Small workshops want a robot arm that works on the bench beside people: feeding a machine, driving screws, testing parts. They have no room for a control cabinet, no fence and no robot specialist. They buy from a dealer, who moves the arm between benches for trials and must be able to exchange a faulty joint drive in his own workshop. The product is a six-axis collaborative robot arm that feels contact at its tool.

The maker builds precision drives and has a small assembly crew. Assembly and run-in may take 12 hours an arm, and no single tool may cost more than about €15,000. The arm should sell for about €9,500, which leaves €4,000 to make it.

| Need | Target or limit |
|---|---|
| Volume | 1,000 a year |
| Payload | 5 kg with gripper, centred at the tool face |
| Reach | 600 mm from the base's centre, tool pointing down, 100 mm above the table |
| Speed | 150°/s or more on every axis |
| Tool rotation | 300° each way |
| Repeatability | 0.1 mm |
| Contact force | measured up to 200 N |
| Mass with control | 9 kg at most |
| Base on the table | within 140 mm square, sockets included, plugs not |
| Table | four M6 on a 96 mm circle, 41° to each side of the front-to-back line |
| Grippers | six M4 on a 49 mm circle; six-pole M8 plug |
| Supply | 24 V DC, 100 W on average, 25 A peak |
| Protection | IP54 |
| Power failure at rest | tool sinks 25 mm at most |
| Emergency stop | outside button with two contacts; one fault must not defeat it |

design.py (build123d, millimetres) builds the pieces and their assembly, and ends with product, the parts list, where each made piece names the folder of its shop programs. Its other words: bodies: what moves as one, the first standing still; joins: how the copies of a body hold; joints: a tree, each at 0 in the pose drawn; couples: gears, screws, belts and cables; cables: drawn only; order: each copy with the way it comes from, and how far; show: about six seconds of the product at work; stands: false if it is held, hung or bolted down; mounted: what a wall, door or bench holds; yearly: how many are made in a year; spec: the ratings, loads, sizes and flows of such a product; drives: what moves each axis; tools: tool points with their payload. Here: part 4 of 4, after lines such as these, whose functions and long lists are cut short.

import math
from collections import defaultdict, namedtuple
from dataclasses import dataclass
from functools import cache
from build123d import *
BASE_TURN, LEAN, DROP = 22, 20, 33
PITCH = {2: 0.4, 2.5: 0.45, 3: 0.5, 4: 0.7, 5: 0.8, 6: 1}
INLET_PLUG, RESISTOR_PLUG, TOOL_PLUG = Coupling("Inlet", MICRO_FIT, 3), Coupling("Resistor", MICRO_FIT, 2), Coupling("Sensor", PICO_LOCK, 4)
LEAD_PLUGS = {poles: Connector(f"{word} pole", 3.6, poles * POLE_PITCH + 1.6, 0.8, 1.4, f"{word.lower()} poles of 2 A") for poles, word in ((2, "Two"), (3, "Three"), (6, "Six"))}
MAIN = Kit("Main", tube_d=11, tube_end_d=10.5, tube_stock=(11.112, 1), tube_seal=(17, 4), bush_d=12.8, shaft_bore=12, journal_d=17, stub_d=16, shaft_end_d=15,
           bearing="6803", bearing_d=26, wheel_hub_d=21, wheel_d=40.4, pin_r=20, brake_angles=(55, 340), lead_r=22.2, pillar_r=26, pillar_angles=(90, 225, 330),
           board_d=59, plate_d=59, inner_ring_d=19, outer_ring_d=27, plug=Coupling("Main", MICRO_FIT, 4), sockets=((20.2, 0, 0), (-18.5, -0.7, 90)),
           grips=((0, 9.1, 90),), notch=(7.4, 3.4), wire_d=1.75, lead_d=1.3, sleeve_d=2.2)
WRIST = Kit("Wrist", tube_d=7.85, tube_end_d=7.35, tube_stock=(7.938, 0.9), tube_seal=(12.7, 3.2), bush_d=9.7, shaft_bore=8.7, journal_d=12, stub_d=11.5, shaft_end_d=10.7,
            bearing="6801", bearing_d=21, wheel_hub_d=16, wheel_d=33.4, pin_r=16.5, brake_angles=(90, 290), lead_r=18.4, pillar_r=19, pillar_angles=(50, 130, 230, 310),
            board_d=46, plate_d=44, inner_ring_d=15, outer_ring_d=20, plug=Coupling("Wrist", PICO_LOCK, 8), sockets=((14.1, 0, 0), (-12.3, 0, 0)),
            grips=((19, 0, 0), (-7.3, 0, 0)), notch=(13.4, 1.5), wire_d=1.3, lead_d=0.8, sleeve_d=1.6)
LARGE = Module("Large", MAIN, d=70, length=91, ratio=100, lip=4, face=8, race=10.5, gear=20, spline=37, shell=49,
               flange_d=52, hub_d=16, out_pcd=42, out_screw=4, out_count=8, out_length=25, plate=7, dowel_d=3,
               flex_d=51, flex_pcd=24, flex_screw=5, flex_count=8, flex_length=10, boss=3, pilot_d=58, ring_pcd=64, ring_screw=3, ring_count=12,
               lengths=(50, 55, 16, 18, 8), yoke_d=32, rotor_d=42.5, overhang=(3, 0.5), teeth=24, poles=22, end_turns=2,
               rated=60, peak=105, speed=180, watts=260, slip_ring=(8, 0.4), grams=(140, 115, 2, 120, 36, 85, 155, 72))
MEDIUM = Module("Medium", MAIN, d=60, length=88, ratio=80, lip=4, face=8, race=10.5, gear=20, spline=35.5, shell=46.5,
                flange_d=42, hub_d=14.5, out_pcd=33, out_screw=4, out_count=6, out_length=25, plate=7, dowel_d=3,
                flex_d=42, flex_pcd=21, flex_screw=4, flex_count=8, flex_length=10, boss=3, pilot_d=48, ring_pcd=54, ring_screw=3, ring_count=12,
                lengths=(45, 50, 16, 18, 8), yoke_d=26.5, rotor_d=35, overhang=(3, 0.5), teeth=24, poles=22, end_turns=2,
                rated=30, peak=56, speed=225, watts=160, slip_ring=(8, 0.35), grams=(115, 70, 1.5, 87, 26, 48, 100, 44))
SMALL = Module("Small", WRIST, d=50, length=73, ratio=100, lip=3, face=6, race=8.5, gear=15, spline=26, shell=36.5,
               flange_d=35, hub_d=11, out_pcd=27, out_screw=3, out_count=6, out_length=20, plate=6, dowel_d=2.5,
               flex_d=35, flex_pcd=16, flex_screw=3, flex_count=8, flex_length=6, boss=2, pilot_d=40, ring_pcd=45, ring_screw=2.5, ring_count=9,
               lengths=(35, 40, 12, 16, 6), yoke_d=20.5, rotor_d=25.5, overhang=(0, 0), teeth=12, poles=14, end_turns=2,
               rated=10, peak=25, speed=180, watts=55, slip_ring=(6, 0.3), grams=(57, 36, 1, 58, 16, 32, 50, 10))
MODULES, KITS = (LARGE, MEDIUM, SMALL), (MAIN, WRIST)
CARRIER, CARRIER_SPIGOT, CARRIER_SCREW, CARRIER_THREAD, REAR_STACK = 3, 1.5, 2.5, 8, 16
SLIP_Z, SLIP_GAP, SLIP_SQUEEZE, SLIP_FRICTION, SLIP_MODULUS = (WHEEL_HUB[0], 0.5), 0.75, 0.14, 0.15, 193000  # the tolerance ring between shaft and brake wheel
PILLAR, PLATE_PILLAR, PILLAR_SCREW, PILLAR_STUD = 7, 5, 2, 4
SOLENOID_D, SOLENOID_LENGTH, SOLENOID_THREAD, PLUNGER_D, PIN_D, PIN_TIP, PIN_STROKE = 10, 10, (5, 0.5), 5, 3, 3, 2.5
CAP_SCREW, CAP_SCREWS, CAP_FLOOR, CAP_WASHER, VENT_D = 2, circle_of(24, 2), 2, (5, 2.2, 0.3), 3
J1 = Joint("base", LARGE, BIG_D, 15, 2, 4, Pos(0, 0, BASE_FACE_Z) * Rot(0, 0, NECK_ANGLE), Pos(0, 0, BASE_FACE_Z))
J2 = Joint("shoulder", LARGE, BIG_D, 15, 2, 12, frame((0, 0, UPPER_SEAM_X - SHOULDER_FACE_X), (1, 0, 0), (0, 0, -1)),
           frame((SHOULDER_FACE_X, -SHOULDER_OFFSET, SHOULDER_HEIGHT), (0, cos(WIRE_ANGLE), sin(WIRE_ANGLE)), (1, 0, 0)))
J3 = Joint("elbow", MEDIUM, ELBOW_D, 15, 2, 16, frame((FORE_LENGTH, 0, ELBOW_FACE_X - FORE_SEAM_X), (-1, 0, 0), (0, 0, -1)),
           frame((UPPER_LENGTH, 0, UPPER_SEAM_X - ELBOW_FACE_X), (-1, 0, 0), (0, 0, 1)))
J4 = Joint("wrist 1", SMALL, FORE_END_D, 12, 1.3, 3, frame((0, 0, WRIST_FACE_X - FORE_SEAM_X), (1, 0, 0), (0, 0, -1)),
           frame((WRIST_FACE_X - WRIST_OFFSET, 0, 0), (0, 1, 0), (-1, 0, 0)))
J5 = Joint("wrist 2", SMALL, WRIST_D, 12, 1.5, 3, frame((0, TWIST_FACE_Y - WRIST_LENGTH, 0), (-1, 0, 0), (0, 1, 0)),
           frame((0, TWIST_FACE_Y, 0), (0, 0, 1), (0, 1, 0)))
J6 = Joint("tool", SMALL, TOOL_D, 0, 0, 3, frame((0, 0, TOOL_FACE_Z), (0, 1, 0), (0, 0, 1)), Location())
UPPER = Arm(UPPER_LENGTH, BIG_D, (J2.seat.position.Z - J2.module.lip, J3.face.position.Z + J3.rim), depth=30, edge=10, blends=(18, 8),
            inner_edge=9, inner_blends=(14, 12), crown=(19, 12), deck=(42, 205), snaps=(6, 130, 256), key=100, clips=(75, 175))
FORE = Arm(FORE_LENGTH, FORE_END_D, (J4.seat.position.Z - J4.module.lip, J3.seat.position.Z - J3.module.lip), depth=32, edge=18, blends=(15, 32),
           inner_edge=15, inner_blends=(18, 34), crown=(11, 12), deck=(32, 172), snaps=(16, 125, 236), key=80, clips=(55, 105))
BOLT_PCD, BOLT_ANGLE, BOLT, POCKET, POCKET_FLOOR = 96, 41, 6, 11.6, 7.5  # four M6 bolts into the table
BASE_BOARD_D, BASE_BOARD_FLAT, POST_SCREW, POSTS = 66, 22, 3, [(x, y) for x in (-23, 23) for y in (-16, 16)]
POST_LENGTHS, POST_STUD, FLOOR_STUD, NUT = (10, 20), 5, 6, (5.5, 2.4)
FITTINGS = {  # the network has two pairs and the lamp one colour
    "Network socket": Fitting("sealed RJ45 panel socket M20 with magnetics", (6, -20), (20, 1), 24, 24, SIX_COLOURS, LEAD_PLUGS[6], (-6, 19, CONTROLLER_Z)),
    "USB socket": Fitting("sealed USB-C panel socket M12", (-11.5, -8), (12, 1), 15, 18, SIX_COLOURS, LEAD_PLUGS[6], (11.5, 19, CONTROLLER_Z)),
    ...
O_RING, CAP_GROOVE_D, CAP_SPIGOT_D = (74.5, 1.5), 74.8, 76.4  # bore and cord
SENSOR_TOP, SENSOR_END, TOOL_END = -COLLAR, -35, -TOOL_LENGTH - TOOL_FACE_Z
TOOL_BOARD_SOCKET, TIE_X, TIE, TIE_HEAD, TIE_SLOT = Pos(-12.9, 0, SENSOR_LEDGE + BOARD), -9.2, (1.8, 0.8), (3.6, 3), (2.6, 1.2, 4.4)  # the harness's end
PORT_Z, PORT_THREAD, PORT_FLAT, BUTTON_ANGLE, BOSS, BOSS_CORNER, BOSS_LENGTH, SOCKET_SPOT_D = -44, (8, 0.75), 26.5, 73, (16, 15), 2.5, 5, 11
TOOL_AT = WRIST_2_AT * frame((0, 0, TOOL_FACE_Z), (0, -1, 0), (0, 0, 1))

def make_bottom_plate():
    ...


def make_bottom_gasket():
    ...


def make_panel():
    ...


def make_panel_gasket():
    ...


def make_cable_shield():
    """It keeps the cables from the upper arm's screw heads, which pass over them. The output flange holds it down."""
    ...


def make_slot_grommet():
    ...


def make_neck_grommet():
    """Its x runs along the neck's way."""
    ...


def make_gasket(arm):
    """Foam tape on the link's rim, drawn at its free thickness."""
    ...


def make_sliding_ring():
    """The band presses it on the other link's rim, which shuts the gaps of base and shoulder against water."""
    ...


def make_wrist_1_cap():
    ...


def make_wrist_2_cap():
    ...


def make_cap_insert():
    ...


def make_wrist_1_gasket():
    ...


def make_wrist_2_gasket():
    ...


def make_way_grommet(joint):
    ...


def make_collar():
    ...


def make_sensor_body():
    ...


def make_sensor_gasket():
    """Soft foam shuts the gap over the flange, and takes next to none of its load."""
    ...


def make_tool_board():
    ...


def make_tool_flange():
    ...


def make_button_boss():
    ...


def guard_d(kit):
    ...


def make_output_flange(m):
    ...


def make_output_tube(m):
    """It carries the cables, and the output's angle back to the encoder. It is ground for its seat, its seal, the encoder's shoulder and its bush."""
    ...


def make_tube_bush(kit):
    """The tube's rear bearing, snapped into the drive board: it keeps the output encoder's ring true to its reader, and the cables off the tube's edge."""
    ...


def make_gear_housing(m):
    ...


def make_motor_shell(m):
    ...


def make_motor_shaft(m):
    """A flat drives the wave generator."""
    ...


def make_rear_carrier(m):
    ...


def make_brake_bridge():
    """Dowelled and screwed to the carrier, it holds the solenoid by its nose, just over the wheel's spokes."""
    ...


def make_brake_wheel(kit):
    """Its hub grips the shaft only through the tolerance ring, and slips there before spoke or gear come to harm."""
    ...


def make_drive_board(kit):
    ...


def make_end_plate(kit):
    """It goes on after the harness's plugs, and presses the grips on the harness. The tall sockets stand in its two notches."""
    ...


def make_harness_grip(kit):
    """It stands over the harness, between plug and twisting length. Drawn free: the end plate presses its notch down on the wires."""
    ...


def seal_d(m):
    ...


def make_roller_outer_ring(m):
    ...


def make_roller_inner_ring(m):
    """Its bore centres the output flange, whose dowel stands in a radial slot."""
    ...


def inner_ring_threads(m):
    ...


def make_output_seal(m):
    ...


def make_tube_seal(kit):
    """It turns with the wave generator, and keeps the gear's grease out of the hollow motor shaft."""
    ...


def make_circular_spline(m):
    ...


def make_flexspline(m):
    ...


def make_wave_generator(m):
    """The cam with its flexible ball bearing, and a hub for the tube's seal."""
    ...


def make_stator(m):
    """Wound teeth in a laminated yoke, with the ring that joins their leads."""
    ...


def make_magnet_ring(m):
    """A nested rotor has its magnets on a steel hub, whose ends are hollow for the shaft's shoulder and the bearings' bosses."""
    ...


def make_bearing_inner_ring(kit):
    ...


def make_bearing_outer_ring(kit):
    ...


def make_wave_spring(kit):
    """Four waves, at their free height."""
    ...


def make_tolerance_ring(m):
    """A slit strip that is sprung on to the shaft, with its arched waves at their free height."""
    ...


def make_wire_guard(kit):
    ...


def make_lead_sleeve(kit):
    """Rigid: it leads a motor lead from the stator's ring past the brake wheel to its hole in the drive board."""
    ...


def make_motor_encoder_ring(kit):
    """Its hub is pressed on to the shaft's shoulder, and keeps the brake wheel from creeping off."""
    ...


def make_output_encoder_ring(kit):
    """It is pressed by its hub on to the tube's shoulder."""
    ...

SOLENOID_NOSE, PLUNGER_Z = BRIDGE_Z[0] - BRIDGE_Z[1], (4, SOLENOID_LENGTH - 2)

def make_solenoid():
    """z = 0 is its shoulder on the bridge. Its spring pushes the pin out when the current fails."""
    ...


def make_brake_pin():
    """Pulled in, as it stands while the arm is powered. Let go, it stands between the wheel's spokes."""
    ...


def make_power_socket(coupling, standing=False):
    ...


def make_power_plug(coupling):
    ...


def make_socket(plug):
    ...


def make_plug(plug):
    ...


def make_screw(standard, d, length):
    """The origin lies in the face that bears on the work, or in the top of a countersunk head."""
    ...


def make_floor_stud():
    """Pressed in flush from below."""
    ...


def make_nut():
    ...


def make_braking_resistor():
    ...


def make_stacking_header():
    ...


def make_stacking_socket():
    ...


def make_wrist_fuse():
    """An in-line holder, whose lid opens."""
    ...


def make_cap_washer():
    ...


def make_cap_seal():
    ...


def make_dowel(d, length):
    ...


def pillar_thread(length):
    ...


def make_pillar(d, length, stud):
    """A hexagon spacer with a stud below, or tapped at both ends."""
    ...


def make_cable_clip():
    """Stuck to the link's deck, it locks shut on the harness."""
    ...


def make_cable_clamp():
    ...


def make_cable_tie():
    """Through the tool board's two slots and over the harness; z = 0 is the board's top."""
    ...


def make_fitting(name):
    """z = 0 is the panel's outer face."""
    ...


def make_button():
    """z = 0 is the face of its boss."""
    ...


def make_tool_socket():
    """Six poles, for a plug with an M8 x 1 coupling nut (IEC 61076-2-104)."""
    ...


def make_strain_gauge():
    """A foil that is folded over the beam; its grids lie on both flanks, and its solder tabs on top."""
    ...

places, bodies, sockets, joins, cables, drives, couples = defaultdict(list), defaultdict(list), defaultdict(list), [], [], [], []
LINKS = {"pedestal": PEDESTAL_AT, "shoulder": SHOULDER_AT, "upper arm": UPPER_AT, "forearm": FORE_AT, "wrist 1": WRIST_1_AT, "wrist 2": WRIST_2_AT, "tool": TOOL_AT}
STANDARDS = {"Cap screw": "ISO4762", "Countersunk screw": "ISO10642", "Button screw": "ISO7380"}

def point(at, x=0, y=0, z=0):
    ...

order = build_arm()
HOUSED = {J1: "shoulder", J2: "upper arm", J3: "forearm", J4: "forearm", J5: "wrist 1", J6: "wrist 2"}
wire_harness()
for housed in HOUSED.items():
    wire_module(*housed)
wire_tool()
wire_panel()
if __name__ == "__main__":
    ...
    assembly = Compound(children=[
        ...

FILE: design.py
        *[place * make_tool_board() for place in places["Tool board"]],  # Tool board
        *[place * make_panel_gasket() for place in places["Panel gasket"]],  # Panel gasket
        *[place * make_bottom_gasket() for place in places["Bottom gasket"]],  # Bottom gasket
        *[place * make_output_flange(LARGE) for place in places["Large output flange"]],  # Large output flange
        *[place * make_output_tube(LARGE) for place in places["Large output tube"]],  # Large output tube
        *[place * make_gear_housing(LARGE) for place in places["Large gear housing"]],  # Large gear housing
        *[place * make_motor_shell(LARGE) for place in places["Large motor shell"]],  # Large motor shell
        *[place * make_rear_carrier(LARGE) for place in places["Large rear carrier"]],  # Large rear carrier
        *[place * make_motor_shaft(LARGE) for place in places["Large motor shaft"]],  # Large motor shaft
        *[place * make_output_flange(MEDIUM) for place in places["Medium output flange"]],  # Medium output flange
        *[place * make_output_tube(MEDIUM) for place in places["Medium output tube"]],  # Medium output tube
        *[place * make_gear_housing(MEDIUM) for place in places["Medium gear housing"]],  # Medium gear housing
        *[place * make_motor_shell(MEDIUM) for place in places["Medium motor shell"]],  # Medium motor shell
        *[place * make_rear_carrier(MEDIUM) for place in places["Medium rear carrier"]],  # Medium rear carrier
        *[place * make_motor_shaft(MEDIUM) for place in places["Medium motor shaft"]],  # Medium motor shaft
        *[place * make_output_flange(SMALL) for place in places["Small output flange"]],  # Small output flange
        *[place * make_output_tube(SMALL) for place in places["Small output tube"]],  # Small output tube
        *[place * make_gear_housing(SMALL) for place in places["Small gear housing"]],  # Small gear housing
        *[place * make_motor_shell(SMALL) for place in places["Small motor shell"]],  # Small motor shell
        *[place * make_rear_carrier(SMALL) for place in places["Small rear carrier"]],  # Small rear carrier
        *[place * make_motor_shaft(SMALL) for place in places["Small motor shaft"]],  # Small motor shaft
        *[place * make_brake_wheel(MAIN) for place in places["Main brake wheel"]],  # Main brake wheel
        *[place * make_end_plate(MAIN) for place in places["Main end plate"]],  # Main end plate
        *[place * make_drive_board(MAIN) for place in places["Main drive board"]],  # Main drive board
        *[place * make_tube_bush(MAIN) for place in places["Main tube bush"]],  # Main tube bush
        *[place * make_harness_grip(MAIN) for place in places["Main harness grip"]],  # Main harness grip
        *[place * make_brake_wheel(WRIST) for place in places["Wrist brake wheel"]],  # Wrist brake wheel
        *[place * make_end_plate(WRIST) for place in places["Wrist end plate"]],  # Wrist end plate
        *[place * make_drive_board(WRIST) for place in places["Wrist drive board"]],  # Wrist drive board
        *[place * make_tube_bush(WRIST) for place in places["Wrist tube bush"]],  # Wrist tube bush
        *[place * make_harness_grip(WRIST) for place in places["Wrist harness grip"]],  # Wrist harness grip
        *[place * make_brake_bridge() for place in places["Brake bridge"]],  # Brake bridge
        *[place * make_wrist_1_cap() for place in places["Wrist 1 cap"]],  # Wrist 1 cap
        *[place * make_wrist_2_cap() for place in places["Wrist 2 cap"]],  # Wrist 2 cap
        *[place * make_cap_insert() for place in places["Cap insert"]],  # Cap insert
        *[place * make_collar() for place in places["Collar"]],  # Collar
        *[place * make_sensor_body() for place in places["Sensor body"]],  # Sensor body
        *[place * make_tool_flange() for place in places["Tool flange"]],  # Tool flange
        *[place * make_button_boss() for place in places["Button boss"]],  # Button boss
        *[place * make_bottom_plate() for place in places["Bottom plate"]],  # Bottom plate
        *[place * make_panel() for place in places["Panel"]],  # Panel
        *[place * make_sliding_ring() for place in places["Sliding ring"]],  # Sliding ring
        *[place * make_cable_shield() for place in places["Cable shield"]],  # Cable shield
        *[place * make_neck_grommet() for place in places["Neck grommet"]],  # Neck grommet
        *[place * make_slot_grommet() for place in places["Slot grommet"]],  # Slot grommet
        *[place * make_way_grommet(J3) for place in places["Elbow grommet"]],  # Elbow grommet
        *[place * make_way_grommet(J4) for place in places["Wrist grommet"]],  # Wrist grommet
        *[place * make_gasket(UPPER) for place in places["Upper arm gasket"]],  # Upper arm gasket
        *[place * make_gasket(FORE) for place in places["Forearm gasket"]],  # Forearm gasket
        *[place * make_wrist_1_gasket() for place in places["Wrist 1 gasket"]],  # Wrist 1 gasket
        *[place * make_wrist_2_gasket() for place in places["Wrist 2 gasket"]],  # Wrist 2 gasket
        *[place * make_sensor_gasket() for place in places["Sensor gasket"]],  # Sensor gasket
        *[place * make_roller_outer_ring(LARGE) for place in places["Large roller outer ring"]],  # Large roller outer ring
        *[place * make_roller_inner_ring(LARGE) for place in places["Large roller inner ring"]],  # Large roller inner ring
        *[place * make_output_seal(LARGE) for place in places["Large output seal"]],  # Large output seal
        *[place * make_circular_spline(LARGE) for place in places["Large circular spline"]],  # Large circular spline
        *[place * make_flexspline(LARGE) for place in places["Large flexspline"]],  # Large flexspline
        *[place * make_wave_generator(LARGE) for place in places["Large wave generator"]],  # Large wave generator
        *[place * make_stator(LARGE) for place in places["Large stator"]],  # Large stator
        *[place * make_magnet_ring(LARGE) for place in places["Large magnet ring"]],  # Large magnet ring
        *[place * make_tolerance_ring(LARGE) for place in places["Large tolerance ring"]],  # Large tolerance ring
        *[place * make_roller_outer_ring(MEDIUM) for place in places["Medium roller outer ring"]],  # Medium roller outer ring
        *[place * make_roller_inner_ring(MEDIUM) for place in places["Medium roller inner ring"]],  # Medium roller inner ring
        *[place * make_output_seal(MEDIUM) for place in places["Medium output seal"]],  # Medium output seal
        *[place * make_circular_spline(MEDIUM) for place in places["Medium circular spline"]],  # Medium circular spline
        *[place * make_flexspline(MEDIUM) for place in places["Medium flexspline"]],  # Medium flexspline
        *[place * make_wave_generator(MEDIUM) for place in places["Medium wave generator"]],  # Medium wave generator
        *[place * make_stator(MEDIUM) for place in places["Medium stator"]],  # Medium stator
        *[place * make_magnet_ring(MEDIUM) for place in places["Medium magnet ring"]],  # Medium magnet ring
        *[place * make_tolerance_ring(MEDIUM) for place in places["Medium tolerance ring"]],  # Medium tolerance ring
        *[place * make_roller_outer_ring(SMALL) for place in places["Small roller outer ring"]],  # Small roller outer ring
        *[place * make_roller_inner_ring(SMALL) for place in places["Small roller inner ring"]],  # Small roller inner ring
        *[place * make_output_seal(SMALL) for place in places["Small output seal"]],  # Small output seal
        *[place * make_circular_spline(SMALL) for place in places["Small circular spline"]],  # Small circular spline
        *[place * make_flexspline(SMALL) for place in places["Small flexspline"]],  # Small flexspline
        *[place * make_wave_generator(SMALL) for place in places["Small wave generator"]],  # Small wave generator
        *[place * make_stator(SMALL) for place in places["Small stator"]],  # Small stator
        *[place * make_magnet_ring(SMALL) for place in places["Small magnet ring"]],  # Small magnet ring
        *[place * make_tolerance_ring(SMALL) for place in places["Small tolerance ring"]],  # Small tolerance ring
        *[place * make_bearing_inner_ring(MAIN) for place in places["Main bearing inner ring"]],  # Main bearing inner ring
        *[place * make_bearing_outer_ring(MAIN) for place in places["Main bearing outer ring"]],  # Main bearing outer ring
        *[place * make_wave_spring(MAIN) for place in places["Main wave spring"]],  # Main wave spring
        *[place * make_tube_seal(MAIN) for place in places["Main tube seal"]],  # Main tube seal
        *[place * make_wire_guard(MAIN) for place in places["Main wire guard"]],  # Main wire guard
        *[place * make_lead_sleeve(MAIN) for place in places["Main lead sleeve"]],  # Main lead sleeve
        *[place * make_motor_encoder_ring(MAIN) for place in places["Main motor encoder ring"]],  # Main motor encoder ring
        *[place * make_output_encoder_ring(MAIN) for place in places["Main output encoder ring"]],  # Main output encoder ring
        *[place * make_power_socket(MAIN.plug) for place in places["Main socket"]],  # Main socket
        *[place * make_power_plug(MAIN.plug) for place in places["Main plug"]],  # Main plug
        *[place * make_bearing_inner_ring(WRIST) for place in places["Wrist bearing inner ring"]],  # Wrist bearing inner ring
        *[place * make_bearing_outer_ring(WRIST) for place in places["Wrist bearing outer ring"]],  # Wrist bearing outer ring
        *[place * make_wave_spring(WRIST) for place in places["Wrist wave spring"]],  # Wrist wave spring
        *[place * make_tube_seal(WRIST) for place in places["Wrist tube seal"]],  # Wrist tube seal
        *[place * make_wire_guard(WRIST) for place in places["Wrist wire guard"]],  # Wrist wire guard
        *[place * make_lead_sleeve(WRIST) for place in places["Wrist lead sleeve"]],  # Wrist lead sleeve
        *[place * make_motor_encoder_ring(WRIST) for place in places["Wrist motor encoder ring"]],  # Wrist motor encoder ring
        *[place * make_output_encoder_ring(WRIST) for place in places["Wrist output encoder ring"]],  # Wrist output encoder ring
        *[place * make_power_socket(WRIST.plug) for place in places["Wrist socket"]],  # Wrist socket
        *[place * make_power_plug(WRIST.plug) for place in places["Wrist plug"]],  # Wrist plug
        *[place * make_power_socket(MAIN.plug, True) for place in places["Main upright socket"]],  # Main upright socket
        *[place * make_power_socket(INLET_PLUG, True) for place in places["Inlet upright socket"]],  # Inlet upright socket
        *[place * make_power_plug(INLET_PLUG) for place in places["Inlet plug"]],  # Inlet plug
        *[place * make_power_socket(RESISTOR_PLUG, True) for place in places["Resistor upright socket"]],  # Resistor upright socket
        *[place * make_power_plug(RESISTOR_PLUG) for place in places["Resistor plug"]],  # Resistor plug
        *[place * make_power_socket(TOOL_PLUG) for place in places["Sensor socket"]],  # Sensor socket
        *[place * make_power_plug(TOOL_PLUG) for place in places["Sensor plug"]],  # Sensor plug
        *[place * make_socket(LEAD_PLUGS[2]) for place in places["Two pole socket"]],  # Two pole socket
        *[place * make_plug(LEAD_PLUGS[2]) for place in places["Two pole plug"]],  # Two pole plug
        *[place * make_socket(LEAD_PLUGS[3]) for place in places["Three pole socket"]],  # Three pole socket
        *[place * make_plug(LEAD_PLUGS[3]) for place in places["Three pole plug"]],  # Three pole plug
        *[place * make_socket(LEAD_PLUGS[6]) for place in places["Six pole socket"]],  # Six pole socket
        *[place * make_plug(LEAD_PLUGS[6]) for place in places["Six pole plug"]],  # Six pole plug
        *[place * make_stacking_header() for place in places["Stacking header"]],  # Stacking header
        *[place * make_stacking_socket() for place in places["Stacking socket"]],  # Stacking socket
        *[place * make_braking_resistor() for place in places["Braking resistor"]],  # Braking resistor
        *[place * make_nut() for place in places["Resistor nut"]],  # Resistor nut
        *[place * make_wrist_fuse() for place in places["Wrist fuse"]],  # Wrist fuse
        *[place * make_fitting("Network socket") for place in places["Network socket"]],  # Network socket
        *[place * make_fitting("USB socket") for place in places["USB socket"]],  # USB socket
        *[place * make_fitting("Signal socket") for place in places["Signal socket"]],  # Signal socket
        *[place * make_fitting("Power button") for place in places["Power button"]],  # Power button
        *[place * make_fitting("Power inlet") for place in places["Power inlet"]],  # Power inlet
        *[place * make_fitting("Antenna") for place in places["Antenna"]],  # Antenna
        *[place * make_fitting("Status lamp") for place in places["Status lamp"]],  # Status lamp
        *[place * make_floor_stud() for place in places["Floor stud"]],  # Floor stud
        *[place * make_cap_washer() for place in places["Cap washer"]],  # Cap washer
        *[place * make_cap_seal() for place in places["Cap seal"]],  # Cap seal
        *[place * make_solenoid() for place in places["Brake solenoid"]],  # Brake solenoid
        *[place * make_brake_pin() for place in places["Brake pin"]],  # Brake pin
        *[place * make_pillar(PILLAR_SCREW, PILLAR, CARRIER) for place in places["Board pillar"]],  # Board pillar
        *[place * make_pillar(PILLAR_SCREW, PLATE_PILLAR, PILLAR_STUD) for place in places["Plate pillar"]],  # Plate pillar
        *[place * make_pillar(POST_SCREW, POST_LENGTHS[0], 0) for place in places["Short post"]],  # Short post
        *[place * make_pillar(POST_SCREW, POST_LENGTHS[1], POST_STUD) for place in places["Long post"]],  # Long post
        *[place * make_cable_clip() for place in places["Cable clip"]],  # Cable clip
        *[place * make_cable_clamp() for place in places["Cable clamp"]],  # Cable clamp
        *[place * make_cable_tie() for place in places["Cable tie"]],  # Cable tie
        *[place * make_strain_gauge() for place in places["Strain gauge"]],  # Strain gauge
        *[place * make_button() for place in places["Button"]],  # Button
        *[place * make_tool_socket() for place in places["Tool socket"]],  # Tool socket
        *[place * make_screw("ISO7380", 2.5, 8) for place in places["Button screw M2.5x8"]],  # Button screw M2.5x8
        *[place * make_screw("ISO4762", 2.5, 10) for place in places["Cap screw M2.5x10"]],  # Cap screw M2.5x10
        *[place * make_screw("ISO4762", 2.5, 35) for place in places["Cap screw M2.5x35"]],  # Cap screw M2.5x35
        *[place * make_screw("ISO4762", 2.5, 40) for place in places["Cap screw M2.5x40"]],  # Cap screw M2.5x40
        *[place * make_screw("ISO4762", 2, 5) for place in places["Cap screw M2x5"]],  # Cap screw M2x5
        *[place * make_screw("ISO4762", 2, 6) for place in places["Cap screw M2x6"]],  # Cap screw M2x6
        *[place * make_screw("ISO4762", 3, 20) for place in places["Cap screw M3x20"]],  # Cap screw M3x20
        *[place * make_screw("ISO4762", 3, 45) for place in places["Cap screw M3x45"]],  # Cap screw M3x45
        *[place * make_screw("ISO4762", 3, 50) for place in places["Cap screw M3x50"]],  # Cap screw M3x50
        *[place * make_screw("ISO4762", 3, 55) for place in places["Cap screw M3x55"]],  # Cap screw M3x55
        *[place * make_screw("ISO4762", 3, 6) for place in places["Cap screw M3x6"]],  # Cap screw M3x6
        *[place * make_screw("ISO4762", 4, 10) for place in places["Cap screw M4x10"]],  # Cap screw M4x10
        *[place * make_screw("ISO4762", 4, 20) for place in places["Cap screw M4x20"]],  # Cap screw M4x20
        *[place * make_screw("ISO4762", 4, 25) for place in places["Cap screw M4x25"]],  # Cap screw M4x25
        *[place * make_screw("ISO4762", 5, 10) for place in places["Cap screw M5x10"]],  # Cap screw M5x10
        *[place * make_screw("ISO10642", 2.5, 12) for place in places["Countersunk screw M2.5x12"]],  # Countersunk screw M2.5x12
        *[place * make_screw("ISO10642", 2.5, 8) for place in places["Countersunk screw M2.5x8"]],  # Countersunk screw M2.5x8
        *[place * make_screw("ISO10642", 2, 5) for place in places["Countersunk screw M2x5"]],  # Countersunk screw M2x5
        *[place * make_screw("ISO10642", 3, 16) for place in places["Countersunk screw M3x16"]],  # Countersunk screw M3x16
        *[place * make_screw("ISO10642", 3, 8) for place in places["Countersunk screw M3x8"]],  # Countersunk screw M3x8
        *[place * make_dowel(3, 18) for place in places["Dowel 3x18"]],  # Dowel 3x18
        *[place * make_dowel(3, 8) for place in places["Dowel 3x8"]],  # Dowel 3x8
        *[place * make_dowel(2.5, 16) for place in places["Dowel 2.5x16"]],  # Dowel 2.5x16
        *[place * make_dowel(2.5, 8) for place in places["Dowel 2.5x8"]],  # Dowel 2.5x8
        *[place * make_dowel(2.5, 6) for place in places["Dowel 2.5x6"]],  # Dowel 2.5x6
        *[place * make_dowel(2, 5) for place in places["Dowel 2x5"]],  # Dowel 2x5
    ])


# ---------------------------------------------------------------- What the pieces are
def made(name, material, finish, folder=None):
    return {name: {"folder": (folder or name).lower().replace(" ", "_"), "material": material, "finish": finish}}


def bought(name, what, material, finish, grams, **more):
    return {name: {"bought": what, "material": material, "finish": finish, "grams": grams, **more}}


def thread(d, z0, z1, points=((0, 0),), male=False, pitch=None):
    return [{"male": male, "d": d, "pitch": pitch or PITCH[d], "from": [x, y, z0], "to": [x, y, z1]} for x, y in points]


def module_pieces(m):
    roller = f"crossed-roller bearing {m.hub_d} x {m.d} with mounting holes"
    gear = f"long-cup strain wave gear set {m.flex_d} x {m.shell - m.gear:g} mm, ratio {m.ratio}, {m.rated} N m"
    motor = f"frameless brushless motor {m.pilot_d} mm, 24 V {m.watts} W"
    ring = "tolerance ring {} x {:g} x {:g}, {} waves in strip {}, as a slip clutch for {:.2f} N m".format(m.kit.stub_d, m.kit.wheel_bore, SLIP_Z[1] - SLIP_Z[0], *m.slip_ring, m.slip)
    outer, inner, seal, spline, flex, cam, stator, magnets = m.grams
    return (made(f"{m.name} output flange", BAR, "aluminium") | made(f"{m.name} output tube", STAINLESS, "steel") | made(f"{m.name} gear housing", BAR, "aluminium")
            | made(f"{m.name} motor shell", BAR, "aluminium") | made(f"{m.name} rear carrier", BAR, "aluminium") | made(f"{m.name} motor shaft", "steel C45", "steel")
            | bought(f"{m.name} roller outer ring", roller, HARD, "steel", outer)
            | bought(f"{m.name} roller inner ring", roller, HARD, "steel", inner, threads=[t for d, at in inner_ring_threads(m) for t in thread(d, m.race, m.gear, at)])
            | bought(f"{m.name} output seal", f"lip seal {m.flange_d} x {seal_d(m)}", "rubber NBR", "black rubber", seal)
            | bought(f"{m.name} circular spline", gear, "ductile iron", "blackened steel", spline)
            | bought(f"{m.name} flexspline", gear, "alloy steel 42CrMo4", "steel", flex)
            | bought(f"{m.name} wave generator", gear, HARD, "steel", cam)
            | bought(f"{m.name} stator", motor, "copper", "copper", stator)
            | bought(f"{m.name} magnet ring", motor, "neodymium magnet", "nickel", magnets)
            | bought(f"{m.name} tolerance ring", ring, "stainless spring steel 301", "steel", 0.23 if m is SMALL else 0.4, flexible=True))


def kit_pieces(kit):
    return (made(f"{kit.name} brake wheel", "steel C45", "steel") | made(f"{kit.name} end plate", PLATE, "aluminium") | made(f"{kit.name} drive board", "FR4", "green plastic")
            | made(f"{kit.name} tube bush", "acetal (POM)", "white plastic") | made(f"{kit.name} harness grip", "rubber EPDM", "black rubber")
            | {f"{kit.name} bearing {ring} ring": {"bought": f"BEARING {kit.bearing}"} for ring in ("inner", "outer")}
            | bought(f"{kit.name} wave spring", f"wave spring washer for a {kit.bearing_d} mm bearing", "spring steel", "blackened steel", 0.1, flexible=True)
            | bought(f"{kit.name} tube seal", f"lip seal {kit.tube_d:.0f} x {kit.tube_seal[0]} x {kit.tube_seal[1]}", "rubber NBR", "black rubber", 0.4)
            | bought(f"{kit.name} wire guard", f"rubber wire guard ring {guard_d(kit):.0f} mm", "rubber NBR", "black rubber", 0.1)
            | bought(f"{kit.name} lead sleeve", f"rigid glass-filled PPS sleeve {kit.sleeve_d} x {kit.lead_d + 0.1:.1f}, cut to length", "PPS-GF40", "#b8a27a plastic", 0.04)
            | bought(f"{kit.name} motor encoder ring", f"magnetic encoder ring {kit.outer_ring_d} mm on its steel hub, two poles on its face, absolute", "stainless steel 430", "dark grey plastic", 4)
            | bought(f"{kit.name} output encoder ring", f"magnetic encoder ring {kit.inner_ring_d} mm on its steel hub, two poles on its face, absolute", "stainless steel 430", "dark grey plastic", 1.5))


def connector_pieces(plug):
    grams = round(plug.length * plug.width * plug.head / 500, 2)
    return (bought(f"{plug.name} socket", f"keyed board socket, {plug.poles}", "PA6", "white plastic", grams)
            | bought(f"{plug.name} plug", f"keyed friction-lock plug, {plug.poles}", "PA6", "white plastic", grams))


def coupling_pieces(plug):
    series = plug.series
    what, grams = f"{series.name} {series.rows} x {plug.columns}, pitch {series.pitch}, {series.amps:g} A a contact", round(plug.widths[0] * series.depth * series.height / 600, 1)
    kinds = {"socket": "right-angle board socket", "upright socket": "upright board socket", "plug": "keyed latching plug"}
    return {name: piece for kind, text in kinds.items() if f"{plug.name} {kind}" in places
            for name, piece in bought(f"{plug.name} {kind}", f"{text} {what}", "PA6", "black plastic", grams).items()}


CAST, BAR, PLATE, HARD, STAINLESS = "aluminium A356", "aluminium 6061-T6", "aluminium 5052-H32", "bearing steel 100Cr6", "stainless steel 304"
WHITE, ORANGE = "#eef0f4 paint", "#e8553a plastic"
BRAKE = "pin brake: spring-return pull magnet 24 V, held at 0.75 W"  # 48 ohm: 0.6 N over the whole stroke at the full voltage, against a spring of 0.25 N
pieces = {}
for name in ("Pedestal", "Shoulder", "Upper arm", "Forearm", "Wrist 1 housing", "Wrist 2 housing"):
    pieces |= made(name, CAST, WHITE)
for name in ("Upper arm cover", "Forearm cover", "Round cap"):
    pieces |= made(name, "ABS", ORANGE)
for name in ("Large band", "Elbow band", "Wrist 1 band", "Wrist 2 band", "Sensor band"):
    pieces |= made(name, "rubber NBR", "black rubber")
for name in ("Controller board", "Power board", "Tool board"):
    pieces |= made(name, "FR4", "green plastic")
for name in ("Panel gasket", "Bottom gasket"):
    pieces |= made(name, "foam", "black foam")
for name, size, grams in (("Neck", "14 x 10, square", 0.1), ("Slot", "13 x 10, oval", 0.15), ("Elbow", "15.5 x 12.5", 0.65), ("Wrist", "12 x 9", 0.45)):
    pieces |= bought(f"{name} grommet", f"rubber cable grommet {size}", "rubber EPDM", "black rubber", grams)
for name, grams in (("Upper arm", 0.4), ("Forearm", 0.35), ("Wrist 1", 0.15), ("Wrist 2", 0.2), ("Sensor", 0.1)):
    pieces |= bought(f"{name} gasket", f"self-adhesive foam sealing tape, cut to length for the {name.lower()} seam", "foam", "black foam", grams)
for size in MODULES:
    pieces |= module_pieces(size)
for size in KITS:
    pieces |= kit_pieces(size)
for connector in LEAD_PLUGS.values():
    pieces |= connector_pieces(connector)
for connector in (MAIN.plug, WRIST.plug, INLET_PLUG, RESISTOR_PLUG, TOOL_PLUG):
    pieces |= coupling_pieces(connector)
for name, fitting in FITTINGS.items():
    d, pitch = fitting.thread
    pieces |= bought(name, fitting.what, "brass C360", "black plastic" if name == "Antenna" else "nickel", d * d / 16, threads=thread(d, 0, -5, male=True, pitch=pitch))
for name in places:  # class 12.9, set with threadlocker; the faces that the joints' screws clamp carry a film of sealant
    if " screw M" in name:
        pieces[name] = {"bought": f"{STANDARDS[name.rsplit(' ', 1)[0]]} {name.split()[-1]}"}
    elif name.startswith("Dowel"):
        pieces[name] = {"bought": f"ISO2338 {name.split()[-1]}"}
pieces |= (made("Wrist 1 cap", "ABS", "black plastic") | made("Wrist 2 cap", "ABS", "black plastic") | made("Cap insert", "PC", "#35363a plastic")
           | made("Collar", BAR, WHITE) | made("Sensor body", "aluminium 7075-T6", "aluminium") | made("Tool flange", BAR, "aluminium") | made("Button boss", BAR, "aluminium")
           | made("Bottom plate", PLATE, "aluminium") | made("Panel", PLATE, "aluminium") | made("Sliding ring", "acetal (POM)", "black plastic") | made("Cable shield", STAINLESS, "steel")
           | made("Brake bridge", BAR, "aluminium")
           | {"Floor stud": {"bought": f"STUD M{POST_SCREW}x{FLOOR_STUD}"}, "Cap washer": {"bought": f"NYLON M{CAP_SCREW}"}, "Cap seal": {"bought": "ORING {}x{}".format(*O_RING)}}
           | {"Resistor nut": {"bought": f"ISO4032 M{POST_SCREW}"}}
           | bought("Braking resistor", "flat aluminium-housed braking resistor 2.2 ohm, for 500 J a stop, with a thermal switch that opens at 120 C", BAR, "aluminium", 16)
           | bought("Stacking header", "board stacking header 2 x 9, pitch 2", "PA6", "black plastic", 1.5)
           | bought("Stacking socket", "board stacking socket 2 x 9, pitch 2", "PA6", "black plastic", 0.7)
           | bought("Wrist fuse", "self-adhesive in-line holder with a slow fuse of 10 A", "PA6", "black plastic", 2)
           | bought("Brake solenoid", BRAKE, "mild steel S235", "zinc steel", 5, threads=thread(SOLENOID_THREAD[0], 0, SOLENOID_NOSE, male=True, pitch=SOLENOID_THREAD[1]))
           | bought("Brake pin", BRAKE, HARD, "steel", 1.1)
           | bought("Board pillar", "hexagon spacer M2 x 7, male and female", "brass C360", "brass", 0.5,
                    threads=thread(PILLAR_SCREW, 0, -CARRIER, male=True) + thread(PILLAR_SCREW, PILLAR, PILLAR - pillar_thread(PILLAR)))
           | bought("Plate pillar", "hexagon spacer M2 x 5, male and female", "brass C360", "brass", 0.4,
                    threads=thread(PILLAR_SCREW, 0, -PILLAR_STUD, male=True) + thread(PILLAR_SCREW, PLATE_PILLAR, PLATE_PILLAR - pillar_thread(PLATE_PILLAR)))
           | bought("Short post", "hexagon spacer M3 x 10, tapped through", "brass C360", "brass", 1.1, threads=thread(POST_SCREW, 0, POST_LENGTHS[0]))
           | bought("Long post", "hexagon spacer M3 x 20, male and female", "brass C360", "brass", 3,
                    threads=thread(POST_SCREW, 0, -POST_STUD, male=True) + thread(POST_SCREW, POST_LENGTHS[1], POST_LENGTHS[1] - pillar_thread(POST_LENGTHS[1])))
           | bought("Cable clip", "self-adhesive locking clip for a flat cable bundle", "PA6", "white plastic", 1.2)
           | bought("Cable clamp", "two-part strain relief clamp for a flat cable bundle, for two M2 screws", "PA6", "white plastic", 0.2)
           | bought("Cable tie", f"miniature cable tie {TIE[0]} mm", "PA6", "white plastic", 0.1, flexible=True)
           | bought("Strain gauge", "foil strain gauge for both flanks of a beam, with two full bridges, for bending and for shear, 350 ohm", "polyimide", "#b8742a plastic", 0.05)
           | bought("Button", "sealed push button M8 with LED ring", "stainless steel 304", "#dfe3e6 paint", 4, threads=thread(PORT_THREAD[0], 0, -BOSS_LENGTH - 6, male=True, pitch=PORT_THREAD[1]))
           | bought("Tool socket", "six-pole panel socket M8, 24 V 1.5 A", "brass C360", "nickel", 5, threads=thread(PORT_THREAD[0], 0, -6, male=True, pitch=PORT_THREAD[1])))

# The tool's drive counts its whole turns and stores them; the encoders stay powered through a stop, and the brake holds the joint while the arm is off.
ELBOW_ANGLE = LEAN + 90 + DROP

AXES = {J1: ((0, 0, 1), BASE_TURN, -178, 178), J2: ((1, 0, 0), LEAN, -135, 178), J3: ((1, 0, 0), -ELBOW_ANGLE, -145, 160),
        J4: ((1, 0, 0), DROP, -178, 178), J5: ((0, 1, 0), -90, -178, 178), J6: ((0, 0, 1), -90, -360, 360)}
joints = []
for (joint, (axis, zero, low, high)), on, moves in zip(AXES.items(), LINKS, list(LINKS)[1:]):
    hinge = {"type": "hinge", "at": point(LINKS[HOUSED[joint]] * joint.seat), "axis": list(axis)}
    joints += [{"name": joint.name, "on": on, "moves": moves, "range": [zero + low, zero + high], **hinge},
               {"name": f"{joint.name} rotor", "on": HOUSED[joint], "moves": f"{joint.name} rotor", **hinge}]
    if joint in (J2, J4):  # their whole ranges are free with the elbow stretched
        joints[-2]["after"] = {"elbow": -ELBOW_ANGLE}

product = {
    "name": "Six-axis collaborative robot arm",
    "yearly": 1000,
    "pieces": pieces,
    "bodies": dict(bodies),
    "joins": joins,
    "joints": joints,
    "couples": couples,
    "drives": drives,
    "tools": [{"on": "Tool flange-1", "at": point(TOOL_AT, 0, 0, TOOL_END), "payload_kg": 5}],
    # Rails. 24 V, 25 A at the peak, to which the controller limits the drives together: power inlet, fuse, ideal diode and rail switch on the power board.
    # What the motors give back cannot pass that diode to the supply; a chopper burns it in the braking resistor: 440 W at 31 V.
    # If the chopper's switch fails short, the processor sees it and opens the rail switch; the resistor's thermal switch opens it without the processor.
    # 5 V, 2 A: converter on the power board, to the controller by the stacking header, which carries bus, button, lamp and stop lines too.
    # 3.3 V, 0.2 A: a converter on each drive board and on the tool board. Every node of the bus has a crystal.
    # Stop: the outside button has two contacts, on the signal socket; each lights an optocoupler from 24 V. The processor can only pulse them off, and reads them through 100k.
    # It brakes the arm on its path when one opens, or when the tool board falls silent.
    # 0.3 s later, without the processor, each contact drops its own latch and its run line to all drives; the lines are read back, and only a reset sets the latches.
    # On a drive, line A enables the gate driver, line B its outputs, and the brake magnet needs both. The rail stays on, so the tool keeps its grip.
    # If the supply fails in a move, or someone forces a joint to get free, the brake wheel slips: at 80, 43 and 21 N m of the joint, between its load and its gear's peak.
    # Harness: two red and two black wires carry the rail, AWG 16 as far as the fuse of 10 A in the forearm and AWG 20 beyond it, in FEP.
    # Grips, clamps and clips hold it at both ends of each twisting length. The tool joint's turns go into a flat spiral in the collar.
    # Each drive board: a three-phase bridge and three leads for its motor (19 A at the peak, 6 A in the wrist), a switch and two leads for its brake, and two readers over its encoder rings.
    # Their six field values give the angles of both rings, by tables taken cold and warm at the run-in, and the board's temperature. The output's angle tells the motor's turn, and the motor's angle the joint's, to 18 bit.
    # Tool board: eight bridges on four gauges, read together 1000 times a second; the two lit buttons; the tool socket, with its own regulator (24 V, 1.5 A),
    # RS-485 and two switched lines. Each has its own leads and plug. There is no fan.
    "cables": cables,
    "order": order,
    "show": [{"move": {"shoulder": 45, "elbow": -50, "wrist 1": 5}, "seconds": 1.2},
             {"move": {"shoulder": 62, "elbow": -48, "wrist 1": -14, "tool": 70}, "seconds": 0.7},
             {"move": {"base": 100, "shoulder": 30, "elbow": -70, "wrist 1": 40, "wrist 2": -90, "tool": -80}, "seconds": 1.5},
             {"move": {"base": 185, "shoulder": 62, "elbow": -48, "wrist 1": -14, "wrist 2": 0, "tool": 0}, "seconds": 1.3},
             {"move": {"base": 0, "shoulder": 0, "elbow": 0, "wrist 1": 0}, "seconds": 1.8}],
    "stands": False,
    "mounted": ["Pedestal-1"],
    "spec": {"grams": 7900, "volts": 24, "watts": 100, "ip": 54, "loads": [{"on": "Tool flange-1", "newtons": 200, "way": [0, 0, -1]}],  # the force sensor's range
             "mates": [["Pedestal-1", f"PCD {BOLT_PCD}"], ["Tool flange-1", "PCD 49"]]},
}
